People who keep a collection of long guns at home need a gun safe from which they can take any one gun without first lifting out others. Many are older, and often have one hand full. Handguns and ammunition go in the same safe. It stands in a dry, heated room on a concrete floor, near a 120 V outlet, and its lock must work in a power cut. Thieves are expected to bring pry bars, punches and hand drills.

This is a premium product, but its volume cannot repay costly tooling. The maker is a small metalworking firm that can cut, form, machine, weld, grind and paint. Local suppliers offer castings, mouldings, plating, heat treatment, springs, timber, textiles, rubber, plastics, building boards and electrical parts.

| Need | Target or limit |
|---|---|
| Yearly volume | 300 |
| Delivery | through a doorway 810 mm wide |
| Height; width; depth over everything | 1,650 mm; 850 mm; 1,000 mm |
| Empty mass | 420 kg |
| Long guns | at least 16, of 5 kg each |
| Longest gun | pump shotgun, 1,230 mm |
| Reaching any long gun | 25 s, one finger, no other gun moved |
| Force on a caught hand | 75 N |
| Push where barrels are steadied | 150 N sideways, 100 N down |
| Handguns; ammunition | at least 6; 20 kg |
| Door opening | at least 170° |
| Door handle | 90° turn, 50 N by hand |
| Outward pull at any bolt | 3,000 N, stays shut |
| Blow on the handle | 3,000 N inward, stays locked |
| Floor fixing | M10 anchors, tightened to 10 kN each |
| House fire | 30 min, contents usable |

# The design

**What decides the size**

Sixteen guns side by side at about 60 mm need 960 mm. The brief allows a width of 850 mm outside, so a fixed rack needs a second row behind the first, which is what the user wants to avoid. A pull-out rack would make someone with one hand full draw 80 kg of guns out through the door each time. I choose a carousel: the wanted gun comes to the doorway and the weight stays inside.

The body is 750 wide, to pass the 810 mm doorway, 800 deep and 1,500 mm high. Inside the lining that leaves room for a 616 mm disc.

**Twenty guns on one disc**

At 18° a place the disc holds 20 guns. Their weight is 20 × 5 × 9.81 = 981 N, on a bought slewing ring rated at 3,000 N. The disc is 6 mm aluminium. In steel it would weigh about 14 kg instead of 5, and it has to be brought in tilted by hand.

Butts stand in pockets of a 25 mm foam pad. Barrels pass through rubber-lined openings in two half-round aluminium plates on a 30 × 3 mm steel post. Each plate has its own clamped collar, so one half can be set for short guns and the other for long ones.

A 150 N push at the upper plate acts 943 mm above the tube's foot. With a section modulus of 1,565 mm³ the post sees 90 MPa, safe for S235.

Three layers of floor board lift the pad's top to 135 mm, 10 mm above the door sill, so a butt lifted from its pocket also clears the sill. One layer would give 50 mm more gun length, but each gun would then have to be lifted over the sill.

**Turning it without crushing a hand**

A loaded carousel turned by hand would need a brake to stop it where it is wanted. A 30 rpm gearmotor drives it while a button is held, and the gearbox holds it afterwards. Gear teeth would be positive but would not yield to a caught hand. A 60 mm rubber-tyred wheel on the disc's plain rim can slip. It gives 30 × 60 / 616 = 2.9 rpm. The spring acts 97 mm from the arm's pivot and the wheel 55 mm, so at rest the tyre is pressed with 1.76 times the spring force.

Only 12 V enters the safe, through an 11.2 mm hole. The lock has its own 9 V battery.

**A thick door that gets out of the way**

With boltwork and cover the door is 133 mm deep. Standing open at 90°, its cover would reach 147 mm past the hinge pin and block 125 mm of the 500 mm clear opening. Concealed hinges that stop near there lose. I weld turned knuckles outside, with 12 mm pins and bronze thrust washers, and the door swings 196°.

Exposed hinges can be cut. Three fixed bolts on the hinge edge therefore stand 16 mm behind the jamb when the door is shut.

**Seven moving bolts from one handle**

Five side bolts are screwed to one sliding carriage. A crank of 25.5 mm radius moves it 30 mm in 72°. Two 45° slots in the carriage move the top and bottom bolts through links. A plain pin in such a slot, dry at a friction of 0.3, needs (1 + 0.3)/(1 − 0.3) = 1.9 times the ideal force, so a 608 ball bearing runs there.

I allow 100 N of drag: 100 N × 25.5 mm = 2.6 N m, or 20 N at 125 mm on a spoke.

The bolts are 31.7 mm bar. At 3,000 N and 22 mm overhang they see only 21 MPa. A thinner bar would do for strength, but the thick one spreads the load on the 3 mm sheet of the bolt frame.

**Attacks on handle and lock**

The lock's tongue stands in a notch of the carriage. A clutch set to about 12 N m lets a forced handle slip, which limits the push on the tongue to about 600 N.

If the handle is struck, the shaft's 21.9 mm head lands on the welded bush after 0.3 mm, before the crank can touch the carriage. The ring of contact is 176 mm², good for 41 kN at 235 MPa.

A hardened plate covers the lock against drills. A punch through the cable hole drives off the lock's cover with its two M3 screws: 2 × 5 mm² × 400 MPa is about 4 kN. A retaining plate goes with it and frees a sprung pin, which drops 14 mm into the carriage.

**Steel outside, gypsum inside**

MDF is easy to work but burns. Glass-fibre gypsum board does not, and it takes screws. Walls and roof get 25 mm, the floor 75 mm, and the door two 19 mm glass-mat gypsum boards. The door's boards stay 16 mm clear of its seams so that welding does not cook them. An intumescent strip lies on the jamb. The bolted door stands 1 mm off it, so the strip does not load the bolts.

**Making 300 a year**

- **Body:** 3 mm S235, laser-cut, bent, MIG-welded and painted. A single wrap would be about 3,100 mm long and would close round the press brake. Two shells with two bends each do not, and their seams fall on flat sides where they can be ground.
- **Bolts, hub, spokes, shaft:** turned from free-cutting steel and plated. The fixed bolts are S235, because they are welded.
- **Carriage, links, crank:** laser-cut plate, zinc plated, with 0.3 to 0.4 mm play in the working slots.
- **Collars and clamps:** bent S355, because the screws load them hard.
- **Disc and barrel plates:** laser-cut aluminium, powder coated.
- **Felt and foam:** flat cut outlines, no moulds.
- **Rubber liners:** moulded in two sizes; the price of the moulds has still to be asked.
- **Bought:** lock, keypad, slewing ring, gearmotor, lights, supply, seals, fasteners, and all fire boards cut to size.

**Everything through a 500 mm doorway**

The body is welded and painted first, and then lined through its own door. A wall board of the full 1,394 mm cannot go in upright through the 1,250 mm opening, and inside there is no height left to tip it up. The side walls are therefore split at shelf height, and the lower boards, 1,240 mm high, slide in upright. Carpet, shelf and wires follow, then the floor plate with bearing and drive, the disc (tilted), pad and post. Holders, barrel plates and seals come next. The door is built up separately and hung last.

The anchors lie 324 mm from the carousel's axis, so a socket passes the disc, whose radius is 308 mm.

**Check against the brief**

| Target | Verdict |
|---|---|
| Doorway 810 | Met: 750 |
| Height, width, depth | Met: 1,500; 750; 885 from handle to grommet, plus about 40 for the cord's bend |
| Mass 420 kg | Estimated at 381 kg; to be weighed |
| 16 long guns | Met: 20, if no two neighbours have telescopic sights |
| Gun of 1,230 mm | Met only with the shelf in its upper holes: 1,275. Lower holes: 1,180 |
| Any gun in 25 s | 20.5 s for a full turn at the motor's rated speed; slip and speed under full load to be tested |
| Caught hand 75 N | To be tested; the spring limits the drive's push, and the moving guns add to it |
| 150 N sideways | The post's tube holds, at 90 MPa; its screwed foot and the tilt of the bearing are to be tested |
| 100 N down | Not shown. At a tab's end, 290 mm from the axis, one 13 mm web between openings would see about 340 MPa if it carried the push alone; 6061-T6 yields from about 240. How far the rim shares the load is to be worked out, or the plate made 5 mm thick (about 215 MPa), and then tested |
| 6 handguns | Met: 7 with the shelf raised. Lowered, it leaves only 73 mm over the top holder, too little for a full-size handgun, so count on 6 |
| 20 kg ammunition | About 41 N a cleat screw with the shelf's own 5 kg; hold in the board to be tested. Room for 20 kg above the raised shelf is not shown |
| Door 170° | Met: 196° |
| Handle 90°, 50 N | Turn met: 72°. Force about 20 N if the drag stays at 100 N; to be tested |
| Pull 3,000 N | To be tested. Spread over 200 mm, the jamb's step sees 250 MPa, just over the 235 of S235, so it may bend a little. If the door does not stay shut, the jamb needs 4 mm sheet (about 140 MPa) or gussets at the bolts |
| Blow 3,000 N | The shaft's head is good for 41 kN; the handle's cross pin and the 3 mm sheets round the bush are to be tested |
| M10 at 10 kN | Met: 50 MPa in the sleeves, 62 MPa where the floor plate bears on them, against 235 for S235 |
| Fire 30 min | To be tested; no rating claimed |

These weak spots stay open. With the shelf raised, only 34 mm is left above it, and it lies higher than the top of the doorway, so it takes only small flat boxes. To hold the longest guns and the ammunition together, the body must grow taller, for which the brief leaves 150 mm, and its mass be worked out again. The barrel plates are thin, because they steady guns and do not carry them; the downward push decides whether they can stay so. The cold door is no air seal, and smoke can enter until the strip swells; unless the fire test shows the contents usable, a smoke seal must be added. The 3 mm bottom will dish if the anchored safe is levered up hard. Against pry bars it needs a thicker plate, or spreaders under the sleeves.

design.py (build123d, millimetres) builds the pieces and their assembly, and ends with product, the parts list, where each made piece names the folder of its shop programs. Its other words: bodies: what moves as one, the first standing still; joins: how the copies of a body hold; joints: a tree, each at 0 in the pose drawn; after: joints that move first; holds_by: the pair that keeps a setting, or hand, or load; lifts_off: kept on by its weight, or free to be pulled out; stops: copies that meet at the end of a range; loops: pins that close a linkage; couples: gears, screws, belts and cables; springs: their two ends; cables: drawn only; order: each copy with the way it comes from, and how far; show: about six seconds of the product at work; comes_out: pulls right out; along: threaded on before the wire is fixed; beside: lies by the product; carries: the load of its use; yearly: how many are made in a year; spec: the ratings, loads, sizes and flows of such a product. Part 1 of 3:

FILE: design.py
"""Gun safe with a motor-driven carousel."""
from math import cos, hypot, radians, sin, tan

from build123d import *


# Body: x = 0 in the middle, y = 0 on the front face. Every bend has an inside radius of one thickness.
W, D, H = 750, 800, 1500
T = 3                                   # sheet of body and door
LAP = 40                                # return of each shell past its corner
MID = H / 2
OPEN_W, OPEN_H = 550, 1300              # recess that takes the door
STEP, STEP_Y, LIP_Y = 25, 49, 70.5      # jamb: width and depth of the step, end of the lip
SEAL_W, SEAL_T, SEAL_IN = 15, 4, 11.5   # intumescent strip: the bolted door stands 1 mm off it until it swells in a fire
BUTTON = (-297, 464)
BUTTON_BORE, FIRE_PLUG_L = 24, 30       # through the lining behind it, shut by a plug that swells in a fire
CORD_X, CORD_Z, CORD_HOLE, CORD_D = 330, 135, 11.2, 3.5  # the hole in the back wall passes the supply's plug
ANCHORS = [(s * x, y) for x, y in ((186, 180), (150, 732)) for s in (-1, 1)]  # a socket passes the disc
ANCHOR_D, SLEEVE_D, SLEEVE_WALL = 11.2, 20, 4  # for M10 anchors

# Lining: glass-fibre gypsum board, which takes screws and staples. It is bought cut to size, in panels that pass through the doorway.
GAP = 4                                 # play in each row of panels; the joints are filled with fire mastic
BOARD, FLOOR_LAYERS, CARPET = 25, 3, 4
WALL_X, WALL_Y, ROOF_Z = W / 2 - T - BOARD, D - T - BOARD, H - T - BOARD
FLOOR_Z = T + FLOOR_LAYERS * BOARD
LINE_Y = LIP_Y + 0.5                    # the panels begin behind the jamb
BOARD_L, CARPET_L = D - 2 * T - LINE_Y, WALL_Y - LINE_Y
BOARD_Y, CARPET_Y = LINE_Y + BOARD_L / 2, LINE_Y + CARPET_L / 2
HALF_W = W / 2 - T
FILL_W, FILL_D = 90, 2 * BOARD + 15     # packs of three strips inside the front frame
FILL_X = HALF_W - T - FILL_W / 2
FILL_H = MID - T - FILL_W
BACK_H, ROOM_Z = (ROOF_Z - FLOOR_Z - GAP) / 2, (ROOF_Z + FLOOR_Z) / 2
WALL_H = ROOF_Z - FLOOR_Z - 2 * CARPET
PILOT_D, SCREW_HOLE = 3.4, 5.5
SHELF_Z, SHELF_T, SHELF_Y, SHELF_FELT = 1318, 18, 148, 3
UPPER_H = ROOF_Z - SHELF_Z - GAP
SHELF_RISE = 95                         # second row of cleat holes: 1303 over the disc in place of 1208, for 28 inch shotguns
SHELF_W, SHELF_L = 2 * (WALL_X - CARPET - 2), WALL_Y - CARPET - 2 - SHELF_Y
CLEAT, CLEAT_L, CLEAT_Y, CLEAT_PITCH, CLEAT_DROP = 25, 540, 460, 240, 16
HOLDER_W, HOLDER_L, HOLDER_H, HOLDER_Y = 82, 145, 50, 202  # HOLDER_H is its wall flange
HOLDER_Z, HOLDER_PITCH, HOLDER_DROP, HOLDER_SPAN = 195, 175, 20, 100
HOLDER_SLOT, HOLDER_SLOT_X = (119, 46), 35 - HOLDER_W  # 42 clear in its liner, for a full-size grip
HOLDER_ZS = [HOLDER_Z + k * HOLDER_PITCH for k in range(7)]
HOLDER_SCREWS = [(HOLDER_Y + s * HOLDER_SPAN / 2, z - HOLDER_DROP) for z in HOLDER_ZS for s in (-1, 1)]
CLEAT_SCREWS = [(CLEAT_Y + k * CLEAT_PITCH, SHELF_Z - CLEAT_DROP) for k in (-1, 0, 1)]
LAMP_Y, LAMP_Z, LAMP_L, LAMP_W = 112, 900, 750, 18  # an upright light bar on each wall; its sensor sees the doorway
LAMP_FOOT, LAMP_TOP = LAMP_Z - LAMP_L / 2, LAMP_Z + LAMP_L / 2
INLET_W, INLET_Z = 50, HOLDER_ZS[5]     # bracket for jack and fuse, on the left wall by the doorway
JACK, FUSE = (-32, -20), (-32, 20)
SUPPLY, SUPPLY_X, SUPPLY_Y, DC_PLUG_L = (80, 50, 32), 230, D + 90, 30  # it lies behind the safe

# Door: x toward the opening edge, y up, z inward from the middle of the outer face
DOOR_W, DOOR_H, SLAB = 540, 1290, 44
DOOR_OPEN, DOOR_SWING = 142, 196.5
DOOR_PLAY = 0.1                         # degrees past flush, until its free edge meets the seal
BOX_W, BOX_H, BOX_Z, BOX_RIM = 456, 1214, 120, 32
COVER_T, COVER_FELT, COVER_WRAP, COVER_IN = 9, 2, 30, 20
COVER_PITCH = 287
COVER_SCREWS = [(s * (BOX_W / 2 - COVER_IN), k * COVER_PITCH) for s in (-1, 1) for k in range(-2, 3)]
COVER_SCREWS += [(0, s * (BOX_H / 2 - COVER_IN)) for s in (-1, 1)]
BOLT_HOLE, BOLT_D, BOLT_L, BOLT_Z, BOLT_PITCH = 32.3, 31.7, 76, 87, 200
BOLT_OUT, END_BOLT_OUT, END_BOLT_X = 38, 35, 63
BOLT_EDGE, BOLT_TAP, DEAD_L, DEAD_Z = 2, 20, 46, 91
BOLT_YS = [k * BOLT_PITCH for k in range(-2, 3)]
DEAD_YS, DEAD_HOLE = BOLT_YS[::2], 32
DOOR_BOARD, WELD_ROOM = (SLAB - 2 * T) / 2, 16  # two dry boards fill the slab, and stay clear of its welds
RIVET_NUT_L = 11

# Hinges
HINGE_X, HINGE_Y, HINGE_ZS = (OPEN_W + DOOR_W) / 4, -14, (300, H - 300)
KNUCKLE_D, KNUCKLE_L, KNUCKLE_BORE, HINGE_PIN_L, THRUST_T = 25, 60, 12.2, 80, 2.5
KNUCKLE_DEPTH, KNUCKLE_EDGE, LEAF_W, LEAF_T = 39, 3, 30, 8
LEAF_X = LEAF_W / 2 + (KNUCKLE_D ** 2 / 4 - (HINGE_Y + LEAF_T) ** 2) ** 0.5

# Boltwork, drawn with the bolts thrown. Slots, guides, bolts and shaft are greased with lithium grease NLGI 2
STROKE, THROW = 30, 72
CRANK_R = STROKE / 2 / sin(radians(THROW / 2))
CRANK_ANGLE = 90 - THROW / 2
CRANK_PIN = (STROKE / 2, CRANK_R * sin(radians(CRANK_ANGLE)))
PLATE, PIN_D, PIN_L, SLOT_W = 4, 10, 5, 10.3  # sliding plates on DIN 923 M8 shoulder screws
FLOAT = (PIN_L - PLATE) / 2
LINK_Z = 59
CARRIAGE_Z = LINK_Z + PLATE + FLOAT
FLANGE_Z = BOLT_Z + 18
CARRIAGE_X, CARRIAGE_WEB, CARRIAGE_H = BOX_W / 2 + BOLT_OUT - BOLT_L, 80, 850
TONGUE_X, TONGUE_Y = -90, 110           # reach and half height of the carriage's drive plate
KEEPERS, KEEPER_W = [(125, 300), (125, -300), (15, 76)], 11.5  # hold the carriage down, the last beside the lock's notch; wide slots
LINK_W, LINK_END = 30, BOX_H / 2 + END_BOLT_OUT - BOLT_L
GUIDE_Y, GUIDE_L = 20, 10               # two screws guide both carriage and links; each link's roller runs between its guide and its bolt
CAM_Y, ROLLER_D, ROLLER_W, ROLLER_SHIM = 85, 22, 7, 0.5  # ball bearing 608 in a 45 degree slot
BEARER_Y, BEARER_W, BEARER_H, BEARER_TAB = LINK_END + 3, 56, 70, 30  # second bearing of the top and the bottom bolt
STUD_D, SPIGOT_D, SPIGOT_L = 25, 16, 2.5
CRANK_T = 6
CRANK_Z = CARRIAGE_Z - FLOAT - CRANK_T

# Handle and slip clutch. The nut sets a disc spring to 2600 N, so that the crank slips between its two plates at about
# 12 N m: over four times what the bolts need, and 600 N on the lock's tongue
CLUTCH_D, CLUTCH_T, CLUTCH_SPRING = 30, 4, 1.7
CLUTCH_Z, CLUTCH_TOP = CRANK_Z - CLUTCH_T, CRANK_Z + CRANK_T + CLUTCH_T
SHAFT_D, SHAFT_BORE, SHAFT_FLATS, SHAFT_IN, SHAFT_THREAD = 15.9, 16, 12, 36, 17
FLATS_L = CLUTCH_TOP - CLUTCH_Z - 1.5
BUSH_D, BUSH_FLANGE, BUSH_OUT = 30, 40, 3
HEAD_D, HEAD_BORE, END_PLAY = 21.9, 22, 0.3  # driven inward, the shaft's head lands on the bush before the crank meets the carriage
JOURNAL_L = CLUTCH_Z + BUSH_OUT + END_PLAY
WAVE_D, WAVE_BORE, WAVE_GAP = 29.7, 22.5, 1.5  # preload washer for 30 mm ball bearings: 0.3 thick, 3 high when free
HUB_D, HUB_L, NECK_D, NECK_L, CROSS_D, CROSS_AT = 70, 78, 32, 44, 5, 22
HUB_Z, HUB_BORE, HUB_EDGE = -BUSH_OUT - WAVE_GAP, SHAFT_IN + 2, 3
SHAFT_L = CLUTCH_Z - HUB_Z + SHAFT_IN
SPOKE_D, SPOKE_L, SPOKE_END, SPOKE_AT = 20, 100, 7, (HUB_L + NECK_L) / 2
SPOKE_M, SPOKE_THREAD, SPOKE_TAP, RELIEF_D, RELIEF_W = 16, 21, 24, 13, 4

# Lock, on the standard safe lock footprint of 66.7 x 41.3, and relocker
LOCK_W, LOCK_H, LOCK_T, LOCK_HOLES, LOCK_THROW = 60, 85, 29, (41.3, 66.7), 10
LOCK_SEAT, LOCK_COVER, LOCK_COVER_SCREWS = 18, 3, [(-20, 0), (20, 0)]  # the mounting screws lie under its break-away cover
LOCK_Y = TONGUE_Y + 3 + LOCK_H / 2
LOCK_BOLT_W, NOTCH_PLAY, CABLE_HOLE = 25, 3, 10
MOUNT_W, MOUNT_H, MOUNT_T, HARD_T = 76, 100, 8, 4
LOCK_Z = SLAB + MOUNT_T + HARD_T
KEYPAD_D, KEYPAD_T, KEYPAD_SPAN, KEYPAD_SEAT = 100, 28, 41.3, 6
BATTERY, BATTERY_Y, BATTERY_Z = (26.5, 48.5, 17.5), 18, 3  # 6LR61
BAY_W, BAY_T, LID_Y, LID_GRIP = 27, 18, 45.5, 0.3  # the battery's bay opens at the keypad's top, under a rubber plug
RELOCK_X, RELOCK_D, RELOCK_L, RELOCK_GROOVE = 62, 10, 88, 26
RELOCK_Y, RELOCK_Z = TONGUE_Y + 2, CARRIAGE_Z + PLATE / 2
BRACKET_Y, BRACKET_L, BRACKET_H = 120, 66, 34
BRACKET_PILOTS, PILOT_PIN = (22, 44), 6  # pinned to the inner plate while it is welded
FORK_AT, FORK_D, FORK_W = 20, 7, 2.4    # neck in the pin
RETAINER_T, RELOCK_WIRE, CLIP_D, CLIP_W = 2, 1.2, 8, 1.05
RELOCK_SPRING = BRACKET_Y + BRACKET_L - T - (RELOCK_Y + RELOCK_GROOVE + 1)

# Carousel: x along the seam between its halves
AXIS_Y, SEAM = 445, -50
BASE_W, BASE_L, BASE_T, BASE_Y, BASE_HOLE = 460, 590, 6, 10, 14
BASE_SCREWS = [(s * HALF_W / 2, AXIS_Y + y) for s in (-1, 1) for y in (-170, 170)]
RING_D, RING_SPLIT, RING_BORE, RING_H, RING_T, RING_SEAT = 260, 220, 180, 20, 16, 10.5  # slewing ring
OUTER_R, INNER_R = (RING_D + RING_SPLIT) / 4, (RING_SPLIT + RING_BORE) / 4
DISC_R, DISC_T, DISC_SINK = 308, 6, 13.5
DISC_Z = FLOOR_Z + BASE_T + RING_H
FLANGE_D, FLANGE_T, FLANGE_R = 170, 12, 70  # under the disc, for the post
DISC_SCREWS = [(INNER_R, 90 * k) for k in range(4)] + [(FLANGE_R, 45 + 90 * k) for k in range(4)]  # radius, angle
PAD_R, PAD_T, PAD_HOLE = 305, 25, 4.2
PAD_Z = DISC_Z + DISC_T
PITCH = 18                              # degrees from gun to gun
POCKET_END, POCKET_LONG, POCKET_SHORT, POCKET_TIP = 292, 188, 142, 16
POCKETS = [(POCKET_LONG, 54) if k in (1, 3, 6, 8) else (POCKET_SHORT, 50) for k in range(10)]
PAD_SCREWS = [(265, 2), (265, 3 * PITCH), (265, 178)]  # radius, angle
POST_D, POST_WALL = 30, 3
TOMMY_D, TOMMY_AT = 8, 22               # cross hole for a bar that tightens the post, inside the upper collar
PLUG_D, PLUG_OUT, PLUG_IN = 23.6, 12, 12
RACK_R, RACK_T, TAB_R, TAB_W = 255, 4, 290, 45
RACK_ZS = (990, 1059)
POST_L = RACK_ZS[1] - DISC_Z - PLUG_OUT
LINER_L, LINER_W, LINER_RIM, LINER_WALL, LINER_TOP = 87, 40, 4, 2, 3
LINERS = [Rot(0, 0, (k + 0.5) * PITCH) * Pos(194, 0) for k in range(10)]
LINERS += [Rot(0, 0, a) * Pos(110, 0) * Rot(0, 0, 90) for a in (45, 135)]
COLLAR_L, COLLAR_H, COLLAR_BACK, COLLAR_GAP = 90, 40, 28, 2
CLAMP_SPAN, CLAMP_LEG = 52, 20          # its two screws are tightened to 3 N m
RACK_DROP = RACK_ZS[0] - COLLAR_H - PAD_Z - PAD_T         # slackened, the lower collar slides down to the pad
RACK_GAP = RACK_ZS[1] - RACK_ZS[0] - COLLAR_H - RACK_T    # and its plate up to the other collar
RACK_SCREWS = [(s * 32, 11) for s in (-1, 1)]
END_SCREWS = [(s * 246, 8) for s in (-1, 1)]  # at the ends of a plate's straight edge; they carry nothing

# Friction drive in the back left corner: x outward from the axis
DRIVE_ANGLE, TYRE_D, WHEEL_D, WHEEL_T = 135, 60, 48, 12
BOSS_D, BOSS_L, MOTOR_SHAFT, MOTOR_FLAT = 18, 8, 6, 2.5
WHEEL_X = DISC_R + TYRE_D / 2 - 0.3     # the tyre is pressed in
WHEEL_Z = DISC_Z + (DISC_T + WHEEL_T) / 2 - 1
SHAFT_END = WHEEL_Z - WHEEL_T - BOSS_L + 1
ARM_Z, ARM_HALF, ARM_TAB, PIVOT_Y = 117, 20, 30, -55
SPRING_Y, SPRING_Z, SPRING_L, ARM_WIRE, LUG_W = 42, 140, 26, 1, 26
LUG_X, EAR_Y = WHEEL_X + ARM_TAB + SPRING_L, SPRING_Y + LUG_W / 2
MOTOR_D, MOTOR_L, MOTOR_PCD = 37, 58, 28
ARM_LIFT = 3.2                          # degrees, until the arm meets the spring's guide bolt

UP = (Align.CENTER, Align.CENTER, Align.MIN)
DOWN = (Align.CENTER, Align.CENTER, Align.MAX)


def folded(t, *points):
    """The section of a bent sheet about its middle line."""
    with BuildSketch() as section:
        for side in (Side.LEFT, Side.RIGHT):
            with BuildLine():
                Polyline(*points)
                offset(amount=t / 2, side=side, kind=Kind.INTERSECTION)
            make_face()
        for before, corner, after in zip(points, map(Vector, points[1:]), points[2:]):
            inward = ((Vector(before) - corner).normalized() + (Vector(after) - corner).normalized()) * t / 2
            fillet(section.vertices().sort_by_distance(corner + inward)[0], t)
            fillet(section.vertices().sort_by_distance(corner - inward)[0], 2 * t)
    return section.sketch


def panel(length, width, t, *holes, r=0):
    """A flat panel on z = 0; each entry of holes is a diameter and its places."""
    with BuildPart() as p:
        with BuildSketch():
            RectangleRounded(length, width, r) if r else Rectangle(length, width)
            for d, places in holes:
                with Locations(*places):
                    Circle(d / 2, mode=Mode.SUBTRACT)
        extrude(amount=t)
    return p.part


def pan(width, height, depth, t):
    """A tray with four flanges. The corners are welded shut, but drawn with their bend reliefs open"""
    with BuildPart() as p:
        for plane, across, along in ((Plane.XZ, width, height), (Plane.YZ, height, width)):
            half = (across - t) / 2
            with BuildSketch(plane):
                add(folded(t, (-half, depth), (-half, t / 2), (half, t / 2), (half, depth)))
            extrude(amount=along / 2 - 2 * t, both=True)
        with BuildSketch(Plane.XY.offset(2.5 * t)):
            with GridLocations(width - t, 0, 2, 1):
                Rectangle(t, height)
            with GridLocations(0, height - t, 1, 2):
                Rectangle(width - 2 * t - 0.4, t)
        extrude(amount=depth - 2.5 * t)
    return p.part


def slot(start, end, width=SLOT_W):
    """A slot whose round ends lie about two points."""
    with BuildSketch() as s:
        SlotCenterPoint(((start[0] + end[0]) / 2, (start[1] + end[1]) / 2), end, width)
    return s.sketch


def drilled(d, depth):
    """The room that a drill with a 140 degree point leaves below z = 0."""
    with BuildPart() as p:
        with BuildSketch(Plane.XZ):
            Polygon((0, 0), (0, -depth - d / 2 * tan(radians(20))), (d / 2, -depth), (d / 2, 0), align=None)
        revolve(axis=Axis.Z)
    return p.part


def tapped(d, pitch, depth):
    """A blind thread below z = 0, drilled three pitches deeper."""
    with BuildPart() as p:
        add(drilled(d - pitch, depth + 3 * pitch))
        Cylinder(d / 2, depth, align=DOWN)
    return p.part


def ring(outside, bore, length, edge=0):
    with BuildPart() as p:
        Cylinder(outside / 2, length, align=UP)
        if edge:
            chamfer(p.edges().filter_by(GeomType.CIRCLE), edge)
        if bore:
            Hole(bore / 2)
    return p.part


def polar(r, angle):
    return r * cos(radians(angle)), r * sin(radians(angle))


def pairs(x, y):
    return [(sx * x, sy * y) for sx in (-1, 1) for sy in (-1, 1)]


def about(places, x0, y0):
    """The places as seen from x0, y0."""
    return [(x - x0, y - y0) for x, y in places]


# ---- Body

def shell():
    """One side and one face of the body, with a short return."""
    x = (W - T) / 2
    with BuildPart() as p:
        with BuildSketch():
            add(folded(T, (-x, D - LAP), (-x, T / 2), (x, T / 2), (x, LAP)))
        extrude(amount=H)
    return p.part


def make_front_shell():
    with BuildPart() as p:
        add(shell())
        with BuildSketch(Plane.XZ):
            with Locations((0, MID)):
                RectangleRounded(OPEN_W, OPEN_H, 3)
            with Locations(BUTTON):
                Circle(10.3 / 2)
        extrude(amount=-T, mode=Mode.SUBTRACT)
    return p.part


def make_back_shell():
    with BuildPart() as p:
        add(shell())
        with BuildSketch(Plane.XZ):
            with Locations((-CORD_X, CORD_Z)):
                Circle(CORD_HOLE / 2)
        extrude(amount=-T, mode=Mode.SUBTRACT)
    return p.part


def make_top_plate():
    return panel(W - 2 * T, D - 2 * T, T, r=T)


def make_bottom_plate():
    return panel(W - 2 * T, D - 2 * T, T, (ANCHOR_D, about(ANCHORS, 0, D / 2)), r=T)


def make_anchor_sleeve():
    """Carries an anchor's pull from the floor plate past the boards to the bottom plate"""
    return ring(SLEEVE_D, SLEEVE_D - 2 * SLEEVE_WALL, FLOOR_Z - T)


def jamb(length):
    with BuildPart() as p:
        with BuildSketch():
            add(folded(T, (T / 2, T), (T / 2, STEP_Y + T / 2), (T / 2 - STEP, STEP_Y + T / 2), (T / 2 - STEP, LIP_Y)))
        extrude(amount=length / 2, both=True)
    return p.part


def make_jamb_stile():
    return jamb(OPEN_H + 2 * T)


def make_jamb_rail():
    with BuildPart() as p:
        add(jamb(OPEN_W))
        with Locations(*[(0, STEP_Y - 1.5 * T, s * OPEN_W / 2) for s in (-1, 1)]):  # coped round the stiles
            Box(4 * STEP, LIP_Y, 2 * STEP, align=(Align.CENTER, Align.MIN, Align.CENTER), mode=Mode.SUBTRACT)
        with BuildSketch(Plane.YZ):  # ears close the corners outside the seal
            with Locations((STEP_Y - 10, 0)), GridLocations(0, OPEN_W - STEP + 1, 1, 2):
                RectangleRounded(20, STEP - 1, T)
        extrude(amount=T)
    return p.part


def make_long_seal():
    return panel(SEAL_W, OPEN_H - 2 * SEAL_IN + SEAL_W, SEAL_T)


def make_short_seal():
    return panel(SEAL_W, OPEN_W - 2 * SEAL_IN - SEAL_W, SEAL_T)


def make_knuckle():
    with BuildPart() as p:
        Cylinder(KNUCKLE_D / 2, KNUCKLE_L, align=DOWN)
        chamfer(p.edges().sort_by(Axis.Z)[0], KNUCKLE_EDGE)
        add(drilled(KNUCKLE_BORE, KNUCKLE_DEPTH), mode=Mode.SUBTRACT)
    return p.part


def make_hinge_leaf():
    return panel(LEAF_W, KNUCKLE_L - 6, LEAF_T)


# ---- Lining. Wall panels lie with x toward the back and y up.

def make_head_filler():
    return panel(HALF_W - T - GAP / 2, FILL_W, FILL_D)


def make_stile_filler(*holes):
    return panel(FILL_W, FILL_H - GAP / 2, FILL_D, *holes)


def make_button_filler():
    return make_stile_filler((BUTTON_BORE, about([BUTTON], -FILL_X, MID - FILL_H / 2)))


def make_floor_board():
    """The right half; turned over, it is the left one. The sleeves' holes clear their welds."""
    sleeves, screws = (about([p for p in places if p[0] > 0], HALF_W / 2, BOARD_Y) for places in (ANCHORS, BASE_SCREWS))
    return panel(HALF_W - GAP / 2, BOARD_L, BOARD, (SLEEVE_D + 8, sleeves), (PILOT_D, screws))


def make_roof_board():
    return panel(HALF_W - GAP / 2, BOARD_L, BOARD)


def make_side_board():
    return panel(BOARD_L, SHELF_Z - FLOOR_Z, BOARD, (PILOT_D, about(HOLDER_SCREWS + CLEAT_SCREWS, BOARD_Y, (FLOOR_Z + SHELF_Z) / 2)))


def make_upper_board():
    return panel(BOARD_L, UPPER_H, BOARD, (PILOT_D, about(CLEAT_SCREWS, BOARD_Y, SHELF_Z + UPPER_H / 2 - SHELF_RISE)))


def make_back_board():
    return panel(WALL_X - GAP / 2, BACK_H, BOARD)


def make_inlet_board():
    return panel(WALL_X - GAP / 2, BACK_H, BOARD, (CORD_HOLE, about([(CORD_X, CORD_Z)], WALL_X / 2, FLOOR_Z + BACK_H / 2)))


def make_floor_carpet():
    """Cut away round the floor plate, which lies on the board."""
    with BuildPart() as p:
        with BuildSketch():
            Rectangle(2 * WALL_X, CARPET_L)
            with Locations(Pos(0, AXIS_Y - CARPET_Y) * Rot(0, 0, DRIVE_ANGLE)):
                add(base_outline(2), mode=Mode.SUBTRACT)
                with Locations((LUG_X + BASE_T + 2, SPRING_Y)):
                    Rectangle(100, LUG_W + 4, align=(Align.MAX, Align.CENTER), mode=Mode.SUBTRACT)
        extrude(amount=CARPET)
    return p.part


def make_roof_carpet():
    return panel(2 * WALL_X, CARPET_L, CARPET)

def side_carpet(holder_zs):
    """Cut away where light bar, brackets and the cleat, at either height, lie on the board."""
    windows = [(CLEAT_Y, SHELF_Z + rise, CLEAT_L, CLEAT) for rise in (0, SHELF_RISE)] + [(HOLDER_Y, z, HOLDER_L, HOLDER_H) for z in holder_zs]
    windows.append((LAMP_Y, LAMP_TOP, LAMP_W, LAMP_L))
    with BuildPart() as p:
        with BuildSketch():
            Rectangle(CARPET_L, WALL_H)
            for y, top, length, height in windows:
                with Locations((y - CARPET_Y, top - height / 2 - ROOM_Z)):
                    RectangleRounded(length + 2, height + 2, 1, mode=Mode.SUBTRACT)
        extrude(amount=CARPET)
    return p.part


def make_left_carpet():
    return side_carpet([INLET_Z])


def make_right_carpet():
    return side_carpet(HOLDER_ZS)


def make_back_carpet():
    return panel(2 * (WALL_X - CARPET), WALL_H, CARPET, (CORD_HOLE, [(CORD_X, CORD_Z - ROOM_Z)]))


def make_shelf():
    return panel(SHELF_W, SHELF_L, SHELF_T)


def make_shelf_carpet():
    t = SHELF_FELT
    front = -SHELF_L / 2 - 1.5 * t
    with BuildPart() as p:
        with BuildSketch(Plane.YZ):
            add(folded(t, (SHELF_L / 2, SHELF_T + t / 2), (front, SHELF_T + t / 2), (front, -t / 2), (front + 30, -t / 2)))
        extrude(amount=SHELF_W / 2, both=True)
    return p.part


def make_cleat():
    """Stock angle, 25 x 25 x 3."""
    with BuildPart() as p:
        with BuildSketch(Plane.XY):
            Polygon((0, 0), (CLEAT, 0), (CLEAT, T), (T, T), (T, CLEAT), (0, CLEAT), align=None)
        extrude(amount=CLEAT_L / 2, both=True)
        with BuildSketch(Plane.YZ):
            with Locations(*[(CLEAT_DROP, y - CLEAT_Y) for y, _ in CLEAT_SCREWS]):
                Circle(SCREW_HOLE / 2)
        extrude(amount=T, mode=Mode.SUBTRACT)
    return p.part


def wall_bracket(width):
    with BuildPart() as p:
        with BuildSketch(Plane.XZ):
            add(folded(T, (-width, -T / 2), (-T / 2, -T / 2), (-T / 2, -HOLDER_H)))
        extrude(amount=HOLDER_L / 2, both=True)
        fillet(p.edges().filter_by(Axis.Z).group_by(Axis.X)[0], 8)
        with BuildSketch(Plane.YZ):
            with Locations((0, -HOLDER_DROP)), GridLocations(HOLDER_SPAN, 0, 2, 1):
                Circle(SCREW_HOLE / 2)
        extrude(amount=-T, mode=Mode.SUBTRACT)
    return p.part


def make_holder():
    with BuildPart() as p:
        add(wall_bracket(HOLDER_W))
        with BuildSketch():
            with Locations((HOLDER_SLOT_X, 0)):
                SlotOverall(*HOLDER_SLOT, rotation=90)
        extrude(amount=-T, mode=Mode.SUBTRACT)
    return p.part


def make_inlet_bracket():
    with BuildPart() as p:
        add(wall_bracket(INLET_W))
        for place, d in ((JACK, 8.3), (FUSE, 12.3)):  # 5.5 x 2.1 power jack, 5 x 20 fuse holder
            with Locations(place):
                Hole(d / 2, T)
    return p.part


# ---- Door

KEYPAD_SCREWS = [(s * KEYPAD_SPAN / 2, LOCK_Y) for s in (-1, 1)]
LOCK_SCREWS = pairs(LOCK_HOLES[0] / 2, LOCK_HOLES[1] / 2)


def make_door_skin():
    with BuildPart() as p:
        add(pan(DOOR_W, DOOR_H, SLAB, T))
        Hole(BUSH_D / 2 + 0.2)
        with Locations((0, LOCK_Y)):
            Hole(CABLE_HOLE / 2)
        with Locations(*KEYPAD_SCREWS):
            Hole(6 / 2)  # for M4 rivet nuts
    return p.part


def make_door_fill():
    """Laid dry into the skin; the inner plate lies on the boards while it is welded"""
    return panel(DOOR_W - 2 * (T + WELD_ROOM), DOOR_H - 2 * (T + WELD_ROOM), DOOR_BOARD,
                 (BUSH_D + 2 * WELD_ROOM, [(0, 0)]), (CABLE_HOLE + 1, [(0, LOCK_Y), *KEYPAD_SCREWS]))


def make_inner_plate():
    """Lies against two of the skin's flanges, 1 mm off the others. Its holes and slots locate all that is welded to it."""
    studs = KEEPERS + [(-s * END_BOLT_X, s * GUIDE_Y) for s in (-1, 1)]
    pilots = [(RELOCK_X, BRACKET_Y + y) for y in BRACKET_PILOTS]
    with BuildPart() as p:
        with BuildSketch():
            with Locations((T - DOOR_W / 2, T - DOOR_H / 2)):
                Rectangle(DOOR_W - 2 * T - 1, DOOR_H - 2 * T - 1, align=Align.MIN)
            for d, places in ((BUSH_D + 0.4, [(0, 0)]), (CABLE_HOLE, [(0, LOCK_Y)]), (7, about(LOCK_SCREWS, 0, -LOCK_Y)),
                              (SPIGOT_D + 0.2, studs), (PILOT_PIN, pilots)):
                with Locations(*places):
                    Circle(d / 2, mode=Mode.SUBTRACT)
            with Locations(*[(-s * END_BOLT_X, s * (BEARER_Y + PLATE / 2)) for s in (-1, 1)]):
                Rectangle(BEARER_TAB + 0.3, PLATE + 0.3, mode=Mode.SUBTRACT)
        extrude(amount=T)
    return p.part


def make_bolt_bearer():
    """Stands on the inner plate at y = 0. A mandrel holds it in line with the frame's hole while the frame is welded."""
    with BuildPart() as p:
        with BuildSketch() as s:
            Rectangle(BEARER_W, BEARER_H, align=(Align.CENTER, Align.MIN))
            fillet(s.vertices().group_by(Axis.Y)[-1], 12)
            Rectangle(BEARER_TAB, T, align=(Align.CENTER, Align.MAX))
            with Locations((0, BOLT_Z - SLAB)):
                Circle(BOLT_HOLE / 2, mode=Mode.SUBTRACT)
        extrude(amount=PLATE)
    return p.part


def make_bolt_frame():
    with BuildPart() as p:
        with Locations(Pos(0, 0, BOX_Z) * Rot(180, 0, 0)):
            add(pan(BOX_W, BOX_H, BOX_Z - SLAB, T))
        with BuildSketch(Plane.XY.offset(BOX_Z)):
            RectangleRounded(BOX_W - 2 * BOX_RIM, BOX_H - 2 * BOX_RIM, 10)
            with Locations(*COVER_SCREWS):
                Circle(7 / 2)  # for M5 rivet nuts
        extrude(amount=-T, mode=Mode.SUBTRACT)
        with Locations(*[Pos(BOX_W / 2, y, BOLT_Z) * Rot(0, 90, 0) for y in BOLT_YS],
                       *[Pos(-s * END_BOLT_X, s * BOX_H / 2, BOLT_Z) * Rot(-s * 90, 0, 0) for s in (-1, 1)]):
            Hole(BOLT_HOLE / 2, T)
        with Locations(*[Pos(-BOX_W / 2, y, DEAD_Z) * Rot(0, -90, 0) for y in DEAD_YS]):
            Hole(DEAD_HOLE / 2, T)
    return p.part


def make_cover():
    return panel(BOX_W - 4 * COVER_FELT, BOX_H - 4 * COVER_FELT, COVER_T, (SCREW_HOLE, COVER_SCREWS))


def make_cover_carpet():
    """Wrapped round all four edges of the cover."""
    t = COVER_FELT
    back, face = -t / 2, COVER_T + t / 2
    with BuildPart() as p:
        for plane, across, along in ((Plane.XZ, BOX_W, BOX_H), (Plane.YZ, BOX_H, BOX_W)):
            edge, tuck = (across - t) / 2, across / 2 - COVER_WRAP
            with BuildSketch(plane):
                add(folded(t, (-tuck, back), (-edge, back), (-edge, face), (edge, face), (edge, back), (tuck, back)))
            extrude(amount=along / 2 - 2 * t, both=True)
            if plane == Plane.XZ:
                with GridLocations(0, BOX_H, 1, 2):  # the long tucks stop short of the end ones
                    Box(2 * BOX_W, 2 * COVER_WRAP + 1, 4 * t, mode=Mode.SUBTRACT)
        with Locations(*COVER_SCREWS):
            Hole(SCREW_HOLE / 2)
    return p.part


def make_live_bolt():
    with BuildPart() as p:
        Cylinder(BOLT_D / 2, BOLT_L, align=DOWN)
        chamfer(p.edges().sort_by(Axis.Z)[0], BOLT_EDGE)
        add(tapped(8, 1.25, BOLT_TAP), mode=Mode.SUBTRACT)
    return p.part


def make_dead_bolt():
    return ring(BOLT_D, 0, DEAD_L, BOLT_EDGE)


def make_carriage():
    """Carries the five side bolts; its slanted slots drive the links, its notches take lock and relocker."""
    t, web_x = PLATE, CARRIAGE_X - CARRIAGE_WEB
    with BuildPart() as p:
        with BuildSketch(Plane.XZ):
            add(folded(t, (web_x, t / 2), (CARRIAGE_X - t / 2, t / 2), (CARRIAGE_X - t / 2, FLANGE_Z - CARRIAGE_Z)))
        extrude(amount=CARRIAGE_H / 2, both=True)
        with BuildSketch() as drive_plate:
            with Locations((TONGUE_X, 0)):
                Rectangle(web_x - TONGUE_X, 2 * TONGUE_Y, align=(Align.MIN, Align.CENTER))
            fillet(drive_plate.vertices().group_by(Axis.X)[0], 8)
        extrude(amount=t)
        with BuildSketch():
            for x, y in KEEPERS:
                add(slot((x, y), (x + STROKE, y), KEEPER_W))
            for s in (-1, 1):
                x = -s * END_BOLT_X
                add(slot((x, s * GUIDE_Y), (x + STROKE, s * GUIDE_Y)))
                add(slot((x - 1, s * (CAM_Y + 1)), (x + STROKE + 1, s * (CAM_Y - STROKE - 1)), ROLLER_D + 0.4))
            add(slot((CRANK_PIN[0], 0), (CRANK_PIN[0], CRANK_R + 1)))
            add(slot((0, 0), (STROKE, 0), CLUTCH_D + 3))
            for x, width in ((0, LOCK_BOLT_W), (RELOCK_X, RELOCK_D)):
                with Locations((x, TONGUE_Y)):
                    RectangleRounded(width + NOTCH_PLAY, 24, 2)
        extrude(amount=t, mode=Mode.SUBTRACT)
        with Locations(*[Pos(CARRIAGE_X, y, BOLT_Z - CARRIAGE_Z) * Rot(0, 90, 0) for y in BOLT_YS]):
            Hole(9 / 2, t)
    return p.part


def make_link():
    t = PLATE
    with BuildPart() as p:
        with BuildSketch(Plane.YZ):
            add(folded(t, (GUIDE_Y - 16, t / 2), (LINK_END - t / 2, t / 2), (LINK_END - t / 2, FLANGE_Z - LINK_Z)))
        extrude(amount=LINK_W / 2, both=True)
        with BuildSketch():
            add(slot((0, GUIDE_Y - 1), (0, GUIDE_Y + STROKE + 1)))
            with Locations((0, CAM_Y)):
                Circle(8 / 2)
        extrude(amount=t, mode=Mode.SUBTRACT)
        with Locations(Pos(0, LINK_END, BOLT_Z - LINK_Z) * Rot(-90, 0, 0)):
            Hole(9 / 2, t)
    return p.part


def stud(height):
    """Its spigot stands in the inner plate."""
    with BuildPart() as p:
        add(stack((STUD_D, 0, height), (SPIGOT_D, -SPIGOT_L, 0)))
        Hole(8 / 2)
    return p.part


def make_carriage_stud():
    return stud(CARRIAGE_Z - FLOAT - SLAB)


def make_link_stud():
    return stud(LINK_Z - FLOAT - SLAB)


def make_handle_bush():
    """Its flange lies on the skin at z = 0."""
    with BuildPart() as p:
        add(stack((BUSH_FLANGE, -BUSH_OUT, 0), (BUSH_D, 0, CLUTCH_Z)))
        Hole(SHAFT_BORE / 2)
    return p.part


def make_shaft():
    """z = 0 is the clutch's shoulder; z runs toward the hub."""
    with BuildPart() as p:
        add(stack((HEAD_D, JOURNAL_L, SHAFT_L), (SHAFT_D, -FLATS_L, JOURNAL_L), (10, -FLATS_L - SHAFT_THREAD, -FLATS_L)))
        chamfer([p.edges().sort_by(Axis.Z)[k] for k in (0, -1)], 1.2)
        with GridLocations(0, SHAFT_FLATS + 4, 1, 2):
            Box(SHAFT_BORE, 4, FLATS_L, align=DOWN, mode=Mode.SUBTRACT)
        with Locations(Pos(0, 0, SHAFT_L - SHAFT_IN + CROSS_AT) * Rot(90, 0, 0)):
            Hole(CROSS_D / 2)
    return p.part


def make_clutch_plate():
    with BuildPart() as p:
        Cylinder(CLUTCH_D / 2, CLUTCH_T, align=UP)
        with BuildSketch():
            Circle(SHAFT_BORE / 2 + 0.1)
            Rectangle(2 * SHAFT_BORE, SHAFT_FLATS + 0.3, mode=Mode.INTERSECT)
        extrude(amount=CLUTCH_T, mode=Mode.SUBTRACT)
    return p.part


def make_crank():
    """Its bore is round: only the clutch turns it."""
    with BuildPart() as p:
        with BuildSketch():
            add(slot((0, 0), (CRANK_R - 4, 0), 32))
            Circle(SHAFT_BORE / 2 + 0.1, mode=Mode.SUBTRACT)
            with Locations((CRANK_R, 0)):
                Circle(8 / 2, mode=Mode.SUBTRACT)
        extrude(amount=CRANK_T)
    return p.part


SPOKES = [Pos(0, 0, -SPOKE_AT) * Rot(0, 0, 30 + 120 * k - CRANK_ANGLE) * Pos(HUB_D / 2, 0) * Rot(0, 90, 0) for k in range(3)]


def make_hub():
    """z = 0 faces the door. The neck keeps a finger's room between spokes and keypad."""
    with BuildPart() as p:
        with Locations((0, 0, -NECK_L)):
            Cylinder(HUB_D / 2, HUB_L - NECK_L, align=DOWN)
        chamfer(p.edges().sort_by(Axis.Z)[0], HUB_EDGE)
        Cylinder(NECK_D / 2, NECK_L, align=DOWN)
        add(drilled(HEAD_BORE, HUB_BORE), mode=Mode.SUBTRACT)
        with Locations(*SPOKES):
            add(tapped(SPOKE_M, 2, SPOKE_TAP), mode=Mode.SUBTRACT)
        with Locations(Pos(0, 0, -CROSS_AT) * Rot(90, 0, 0)):
            Hole(CROSS_D / 2)
    return p.part


def make_spoke():
    with BuildPart() as p:
        Cylinder(SPOKE_D / 2, SPOKE_L, align=UP)
        fillet(p.edges().sort_by(Axis.Z)[-1], SPOKE_END)
        Cylinder(SPOKE_M / 2, SPOKE_THREAD, align=DOWN)
        chamfer(p.edges().sort_by(Axis.Z)[0], 1.5)
        with Locations((0, 0, -RELIEF_W)):
            add(ring(SPOKE_M, RELIEF_D, RELIEF_W), mode=Mode.SUBTRACT)
    return p.part


def make_lock_mount():
    return panel(MOUNT_W, MOUNT_H, MOUNT_T, (6, LOCK_SCREWS), (CABLE_HOLE, [(0, 0)]), r=5)


def make_hardplate(t=HARD_T):
    return panel(MOUNT_W, MOUNT_H, t, (6.6, LOCK_SCREWS), (CABLE_HOLE, [(0, 0)]), r=5)


def make_relocker_bracket():
    with BuildPart() as p:
        with BuildSketch(Plane.YZ):
            add(folded(T, (T / 2, BRACKET_H), (T / 2, T / 2), (BRACKET_L - T / 2, T / 2), (BRACKET_L - T / 2, BRACKET_H)))
        extrude(amount=12, both=True)
        with Locations(Pos(0, 0, RELOCK_Z - SLAB) * Rot(90, 0, 0)):
            Hole(RELOCK_D / 2 + 0.25)
        with Locations(*[(0, y) for y in BRACKET_PILOTS]):
            Hole(PILOT_PIN / 2)
    return p.part


def make_relocker_pin():
    with BuildPart() as p:
        add(ring(RELOCK_D, 0, RELOCK_L, 1))
        with Locations((0, 0, RELOCK_GROOVE)):
            add(ring(RELOCK_D, CLIP_D, CLIP_W), mode=Mode.SUBTRACT)  # for a DIN 6799 8 clip
        with Locations((0, 0, FORK_AT - FORK_W)):
            add(ring(RELOCK_D, FORK_D, FORK_W), mode=Mode.SUBTRACT)
    return p.part


def make_relocker_spring():
    return ring(14, 14 - 2 * RELOCK_WIRE, RELOCK_SPRING)


def make_retainer():
    """Hangs on the two M3 screws of the lock's cover. A punch snaps them at about 4 kN, and the fork lets go of the relocker pin."""
    t, fork_y = RETAINER_T, RELOCK_Y + FORK_AT - LOCK_Y - RETAINER_T / 2
    pin_z = RELOCK_Z - LOCK_Z - LOCK_T
    with BuildPart() as p:
        with BuildSketch(Plane.YZ.offset(RELOCK_X)):
            add(folded(t, (LOCK_H / 2, t / 2), (fork_y, t / 2), (fork_y, pin_z - 5)))
        extrude(amount=11, both=True)
        with BuildSketch():
            RectangleRounded(LOCK_W, LOCK_H, 4)
            with Locations((0, LOCK_H / 2)):
                Rectangle(RELOCK_X, 40, align=(Align.MIN, Align.MAX))
            with Locations(*LOCK_COVER_SCREWS):
                Circle(3.4 / 2, mode=Mode.SUBTRACT)
        extrude(amount=t)
        with BuildSketch(Plane.XZ.offset(-fork_y)):
            add(slot((RELOCK_X, pin_z), (RELOCK_X, pin_z - 20), FORK_D + 0.6))
        extrude(amount=t, both=True, mode=Mode.SUBTRACT)
    return p.part


# ---- Carousel

def base_outline(gap=0):
    with BuildSketch() as s:
        with Locations(Rot(0, 0, -DRIVE_ANGLE) * Pos(0, BASE_Y)):
            RectangleRounded(BASE_W + 2 * gap, BASE_L + 2 * gap, 40 + gap)
        with Locations((WHEEL_X + ARM_HALF + gap, EAR_Y + gap)):
            RectangleRounded(130, EAR_Y - PIVOT_Y + 20 + 2 * gap, 5, align=Align.MAX)
    return s.sketch


def make_floor_plate():
    """Its ear carries the drive and is bent up as the spring's seat."""
    t = BASE_T
    with BuildPart() as p:
        with BuildSketch(Plane.XZ.offset(-SPRING_Y)):
            add(folded(t, (DISC_R, t / 2), (LUG_X + t / 2, t / 2), (LUG_X + t / 2, SPRING_Z + 12 - FLOOR_Z)))
        extrude(amount=LUG_W / 2, both=True)
        with Locations(Pos(LUG_X + t, SPRING_Y, SPRING_Z - FLOOR_Z) * Rot(0, 90, 0)):
            Hole(6 / 2, t)
        with BuildSketch():
            add(base_outline())
            with Locations(Rot(0, 0, -DRIVE_ANGLE)):
                for d, places in ((BASE_HOLE, ANCHORS), (SCREW_HOLE, BASE_SCREWS), (30, [(0, AXIS_Y)])):
                    with Locations(*about(places, 0, AXIS_Y)):
                        Circle(d / 2, mode=Mode.SUBTRACT)
            with PolarLocations(OUTER_R, 4):
                Circle(5 / 2, mode=Mode.SUBTRACT)
        extrude(amount=t)
    return p.part


def make_disc():
    with BuildPart() as p:
        Cylinder(DISC_R, DISC_T, align=UP)
        Hole(POST_D / 2 + 0.5)
        with Locations(*[polar(r, a + half) for r, a in PAD_SCREWS for half in (0, 180)]):
            Hole(4 / 2)
        with Locations(*[(*polar(*place), DISC_T) for place in DISC_SCREWS]):
            CounterSinkHole(6.6 / 2, DISC_SINK / 2, counter_sink_angle=90)  # for ISO 10642 M6
    return p.part


def pocket(length, width):
    """The oval of a butt plate."""
    flank = ((length / 2 - POCKET_TIP) ** 2 + width ** 2 / 4 - POCKET_TIP ** 2) / (width - 2 * POCKET_TIP)
    with BuildSketch() as s:
        with Locations((0, flank - width / 2)):
            Circle(flank)
        with Locations((0, width / 2 - flank)):
            Circle(flank, mode=Mode.INTERSECT)
        fillet([v for v in s.vertices() if abs(v.Y) < 1], POCKET_TIP)
    return s.sketch

def make_butt_pad():
    """Held by its screws alone, so that it comes off over the disc's screws."""
    with BuildPart() as p:
        with BuildSketch():
            Circle(PAD_R)
            split(bisect_by=Plane.ZX)
            Circle(POST_D / 2, mode=Mode.SUBTRACT)
            for k, (length, width) in enumerate(POCKETS):
                with Locations(Rot(0, 0, (k + 0.5) * PITCH) * Pos(POCKET_END - length / 2, 0)):
                    add(pocket(length, width), mode=Mode.SUBTRACT)
            with Locations(*[polar(r, a) for r, a in PAD_SCREWS]):
                Circle(PAD_HOLE / 2, mode=Mode.SUBTRACT)
        extrude(amount=PAD_T)
    return p.part


def make_post():
    with BuildPart() as p:
        add(ring(POST_D, POST_D - 2 * POST_WALL, POST_L))
        with Locations(Pos(0, 0, POST_L - TOMMY_AT) * Rot(0, 90, 0)):
            Hole(TOMMY_D / 2)
    return p.part


def make_post_plug():
    """Welded into the post's foot. The post is turned down on the flange's bolt until the plug seats."""
    with BuildPart() as p:
        add(stack((POST_D, 0, PLUG_OUT), (PLUG_D, PLUG_OUT, PLUG_OUT + PLUG_IN)))
        Hole(12 / 2)
    return p.part


def make_post_flange():
    """The bolt is locked in its middle, and stands up through the disc as a stud."""
    with BuildPart() as p:
        add(ring(FLANGE_D, 12, FLANGE_T))
        with Locations(*[polar(*place) for place in DISC_SCREWS[4:]]):
            Hole(6 / 2)
    return p.part


def make_barrel_plate():
    with BuildPart() as p:
        with BuildSketch() as s:
            Circle(RACK_R)
            split(bisect_by=Plane.ZX)
            with PolarLocations(TAB_R - 30, 5, PITCH, 180):
                RectangleRounded(60, TAB_W, 12)
            fillet([v for v in s.vertices() if v.Y > 1 and abs(hypot(v.X, v.Y) - RACK_R) < 0.01], 18)
            Circle(POST_D / 2 + 0.5, mode=Mode.SUBTRACT)
            with Locations(*LINERS):
                SlotOverall(LINER_L, LINER_W, mode=Mode.SUBTRACT)
            with Locations(*RACK_SCREWS, *END_SCREWS):
                Circle(SCREW_HOLE / 2, mode=Mode.SUBTRACT)
        extrude(amount=RACK_T)
    return p.part


def liner(length, width, t):
    """Pushed into a slot until its barb springs out below the plate; z = 0 is the plate's top."""
    bore, neck, straight = width / 2 - LINER_WALL, width / 2, length - width
    with BuildSketch() as section:
        Polygon((bore, LINER_TOP), (bore, -t - 2.5), (neck - 0.6, -t - 2.5), (neck + 0.7, -t - 0.5), (neck + 0.7, -t),
                (neck, -t), (neck, 0), (neck + LINER_RIM, 0), (neck + LINER_RIM, LINER_TOP), align=None)
        fillet(section.vertices().group_by(Axis.Y)[-1], 2)
    with BuildPart() as p:
        with BuildSketch(Plane.YZ.offset(straight / 2)) as end:
            add(section.sketch)
        revolve(axis=Axis((straight / 2, 0, 0), (0, 0, -1)), revolution_arc=180)
        extrude(end.sketch, amount=-straight)
        add(p.part, rotation=(0, 0, 180))
    return p.part


def make_liner():
    return liner(LINER_L, LINER_W, RACK_T)


def make_holder_liner():
    return liner(*HOLDER_SLOT, T)


def channel(web, tip):
    """Half of a collar below z = 0: y of the web's outside and of the flanges' tips."""
    middle = web - T / 2
    with BuildPart() as p:
        with BuildSketch(Plane.YZ):
            add(folded(T, (tip, -T / 2), (middle, -T / 2), (middle, T / 2 - COLLAR_H), (tip, T / 2 - COLLAR_H)))
        extrude(amount=COLLAR_L / 2, both=True)
        fillet(p.edges().filter_by(Axis.Z).group_by(Axis.Y)[0], 5)
        with Locations(*[Pos(s * CLAMP_SPAN / 2, web, -COLLAR_H / 2) * Rot(-90, 0, 0) for s in (-1, 1)]):
            Hole(6.6 / 2, T)
    return p.part


def make_collar():
    """Carries a barrel plate; its notched flanges are drawn onto the post by the clamp's two screws."""
    with BuildPart() as p:
        add(channel(COLLAR_BACK, COLLAR_GAP))
        Hole(POST_D / 2)
        with Locations(*RACK_SCREWS):
            Hole(5 / 2, T)
    return p.part


def make_clamp():
    return channel(-POST_D / 2, -POST_D / 2 - CLAMP_LEG)


def make_arm_stud():
    return ring(STUD_D, 8, ARM_Z - FLOAT - FLOOR_Z - BASE_T)


def make_motor_arm():
    """The motor's axis is at the origin."""
    t = PLATE
    with BuildPart() as p:
        with BuildSketch(Plane.XZ.offset(-SPRING_Y)):
            add(folded(t, (0, t / 2), (ARM_TAB - t / 2, t / 2), (ARM_TAB - t / 2, SPRING_Z + 12 - ARM_Z)))
        extrude(amount=LUG_W / 2, both=True)
        with BuildSketch(Plane.YZ.offset(ARM_TAB)):
            add(slot((SPRING_Y, SPRING_Z - ARM_Z), (SPRING_Y + 1, SPRING_Z - ARM_Z), 7.5))
        extrude(amount=-t, mode=Mode.SUBTRACT)
        with BuildSketch():
            with Locations((0, EAR_Y)):
                RectangleRounded(2 * ARM_HALF, EAR_Y - PIVOT_Y + 15, 6, align=(Align.CENTER, Align.MAX))
            Circle(12.5 / 2, mode=Mode.SUBTRACT)
            with PolarLocations(MOTOR_PCD / 2, 4, 45):
                Circle(3.4 / 2, mode=Mode.SUBTRACT)
            with Locations((0, PIVOT_Y)):
                Circle(SLOT_W / 2, mode=Mode.SUBTRACT)
        extrude(amount=t)
    return p.part


def make_drive_wheel():
    with BuildPart() as p:
        Cylinder(WHEEL_D / 2, WHEEL_T, align=UP)
        Cylinder(BOSS_D / 2, WHEEL_T + BOSS_L, align=UP)
        Hole(MOTOR_SHAFT / 2)
        with Locations(Pos(BOSS_D / 2, 0, WHEEL_T + BOSS_L / 2) * Rot(0, 90, 0)):
            Hole(4 / 2, BOSS_D / 2)  # set screw on the shaft's flat
    return p.part


def make_tyre():
    return ring(TYRE_D, WHEEL_D, WHEEL_T)


def make_arm_spring():
    return ring(10, 10 - 2 * ARM_WIRE, SPRING_L)


# ---- Bought parts

def screw(d, length, head_d, head_h, socket, dome=0):
    with BuildPart() as p:
        Cylinder(head_d / 2, head_h, align=UP)
        if dome:
            fillet(p.edges().sort_by(Axis.Z)[-1], dome)
        Cylinder(d / 2, length, align=DOWN)
        with BuildSketch(Plane.XY.offset(head_h)):
            RegularPolygon(socket / 2, 6, major_radius=False)
        extrude(amount=-head_h / 2, mode=Mode.SUBTRACT)
    return p.part


def nut(d, flats, height):
    with BuildPart() as p:
        with BuildSketch():
            RegularPolygon(flats / 2, 6, major_radius=False)
            if d:
                Circle(d / 2, mode=Mode.SUBTRACT)
        extrude(amount=height)
    return p.part


def stack(*steps):
    """Round steps on one axis: diameter, from, to."""
    with BuildPart() as p:
        for d, z0, z1 in steps:
            with Locations((0, 0, z0)):
                Cylinder(d / 2, z1 - z0, align=UP)
    return p.part


def make_shoulder_screw(length=PIN_L):
    """z = 0 is the shoulder."""
    with BuildPart() as p:
        add(stack((8, -11, 0), (PIN_D, 0, length), (16, length, length + 3.8)))
        with Locations((0, 0, length + 3.8)):
            Box(16, 2, 1.9, align=DOWN, mode=Mode.SUBTRACT)
    return p.part


def make_roller():
    """The bearing's outer ring, with its shields below the faces."""
    with BuildPart() as p:
        add(ring(ROLLER_D, 12.6, ROLLER_W, 0.3))
        with Locations((0, 0, 0), (0, 0, ROLLER_W)):
            Cylinder(19 / 2, 0.6, mode=Mode.SUBTRACT)
    return p.part


def make_disc_screw():
    with BuildPart() as p:
        Cone(3, 6.72, 3.72, align=DOWN)
        Cylinder(3, 16, align=DOWN)
        with BuildSketch():
            RegularPolygon(2, 6, major_radius=False)
        extrude(amount=-2.5, mode=Mode.SUBTRACT)
    return p.part


def hexagon_bolt(d, length, flats, height):
    with BuildPart() as p:
        add(nut(0, flats, height))
        Cylinder(d / 2, length, align=DOWN)
    return p.part


def rivet_nut(d):
    """As set, with its small head on z = 0."""
    with BuildPart() as p:
        add(stack((d + 3, 0, 0.5), (d + 2, -RIVET_NUT_L, 0), (d + 4.5, -T - 1.5, -T)))
        with Locations((0, 0, 0.5)):
            CounterBoreHole(d / 2, d / 2 + 0.3, 5.5)
    return p.part


def make_disc_spring():
    with BuildPart() as p:
        with BuildSketch(Plane.XZ):
            Polygon((14, 0), (14, 1.5), (5.1, CLUTCH_SPRING), (5.1, CLUTCH_SPRING - 1.5), align=None)
        revolve(axis=Axis.Z)
    return p.part


def grommet(d, bore, length, flange=0):
    """Slit, so that it goes round a lead whose plug has passed the bare hole."""
    with BuildPart() as p:
        add(ring(d, bore, length))
        if flange:
            with Locations((0, 0, -2)):
                add(ring(flange, bore, 2))
        Box(2 * d, 0.3, 3 * length, align=(Align.MIN, Align.CENTER, Align.CENTER), mode=Mode.SUBTRACT)
    return p.part


def make_supply():
    with BuildPart() as p:
        add(panel(*SUPPLY, r=5))
        with Locations((-20, 0, SUPPLY[2])), GridLocations(0, 12.7, 1, 2):  # NEMA 1-15 blades
            Box(6.3, 1.5, 16, align=UP)
    return p.part


def make_staple():
    with BuildPart() as p:
        with Locations((0, 0, 1.5)):
            Box(14, 1.5, 19.5, align=DOWN)
        Box(11, 1.5, 18, align=DOWN, mode=Mode.SUBTRACT)
    return p.part


def make_clip():
    with BuildPart() as p:
        add(ring(16, 8, 1))
        Box(8, 7, 1, align=(Align.MIN, Align.CENTER, Align.MIN), mode=Mode.SUBTRACT)
    return p.part


def make_lock():
    with BuildPart() as p:
        add(panel(LOCK_W, LOCK_H, LOCK_T - LOCK_COVER, r=4))
        with Locations((0, 0, LOCK_T - LOCK_COVER)):
            with Locations(*LOCK_SCREWS):
                CounterBoreHole(6.4 / 2, 11 / 2, LOCK_T - LOCK_COVER - LOCK_SEAT)
            with Locations(*LOCK_COVER_SCREWS):
                Hole(3 / 2, 8)
        with Locations((0, -LOCK_H / 2, RELOCK_Z - LOCK_Z)):
            Box(LOCK_BOLT_W + 0.2, 20 + LOCK_THROW, 8.2, align=(Align.CENTER, Align.MIN, Align.CENTER), mode=Mode.SUBTRACT)
    return p.part


def make_lock_tongue():
    return panel(LOCK_BOLT_W, 21 + LOCK_THROW, 8)


def make_keypad():
    with BuildPart() as p:
        Cylinder(KEYPAD_D / 2, KEYPAD_T, align=UP)
        fillet(p.edges().sort_by(Axis.Z)[-1], 6)
        with Locations((0, 0, KEYPAD_T)):
            with GridLocations(KEYPAD_SPAN, 0, 2, 1):
                CounterBoreHole(4.5 / 2, 4, KEYPAD_T - KEYPAD_SEAT)
        with GridLocations(KEYPAD_SPAN, 0, 2, 1):
            Cylinder(4, 0.5, align=UP, mode=Mode.SUBTRACT)
        with Locations((0, BATTERY_Y - BATTERY[1] / 2, BATTERY_Z)):
            Box(BAY_W, KEYPAD_D, BAY_T, align=(Align.CENTER, Align.MIN, Align.MIN), mode=Mode.SUBTRACT)
        with BuildSketch(Plane.XY.offset(KEYPAD_T)):
            with GridLocations(19, 17, 3, 4):
                RectangleRounded(14, 8, 3)
        extrude(amount=1.5)
    return p.part


def make_outer_ring():
    with BuildPart() as p:
        add(ring(RING_D, RING_SPLIT + 0.1, RING_T))
        with Locations((0, 0, RING_T)), PolarLocations(OUTER_R, 4):
            CounterBoreHole(SCREW_HOLE / 2, 10 / 2, RING_T - RING_SEAT)
    return p.part


def make_inner_ring():
    with BuildPart() as p:
        add(ring(RING_SPLIT, RING_BORE, RING_T))
        with PolarLocations(INNER_R, 4):
            Hole(6 / 2)
    return p.part


def make_motor():
    with BuildPart() as p:
        add(stack((12, -PLATE, 0), (MOTOR_D, 0, 26), (MOTOR_D - 3, 26, MOTOR_L)))
        with Locations((0, 0, MOTOR_L)), GridLocations(0, 24, 1, 2):
            Box(3, 0.6, 6, align=UP)
        with Locations((0, 0, -PLATE)):
            Cylinder(3.03, 14, align=UP, mode=Mode.SUBTRACT)
        with PolarLocations(MOTOR_PCD / 2, 4, 45):
            Cylinder(1.5, 6, align=UP, mode=Mode.SUBTRACT)
    return p.part


def make_motor_shaft():
    with BuildPart() as p:
        Cylinder(MOTOR_SHAFT / 2, ARM_Z + 14 - SHAFT_END, align=UP)
        with Locations((MOTOR_FLAT, 0)):
            Box(1, MOTOR_SHAFT, 15, align=(Align.MIN, Align.CENTER, Align.MIN), mode=Mode.SUBTRACT)
    return p.part
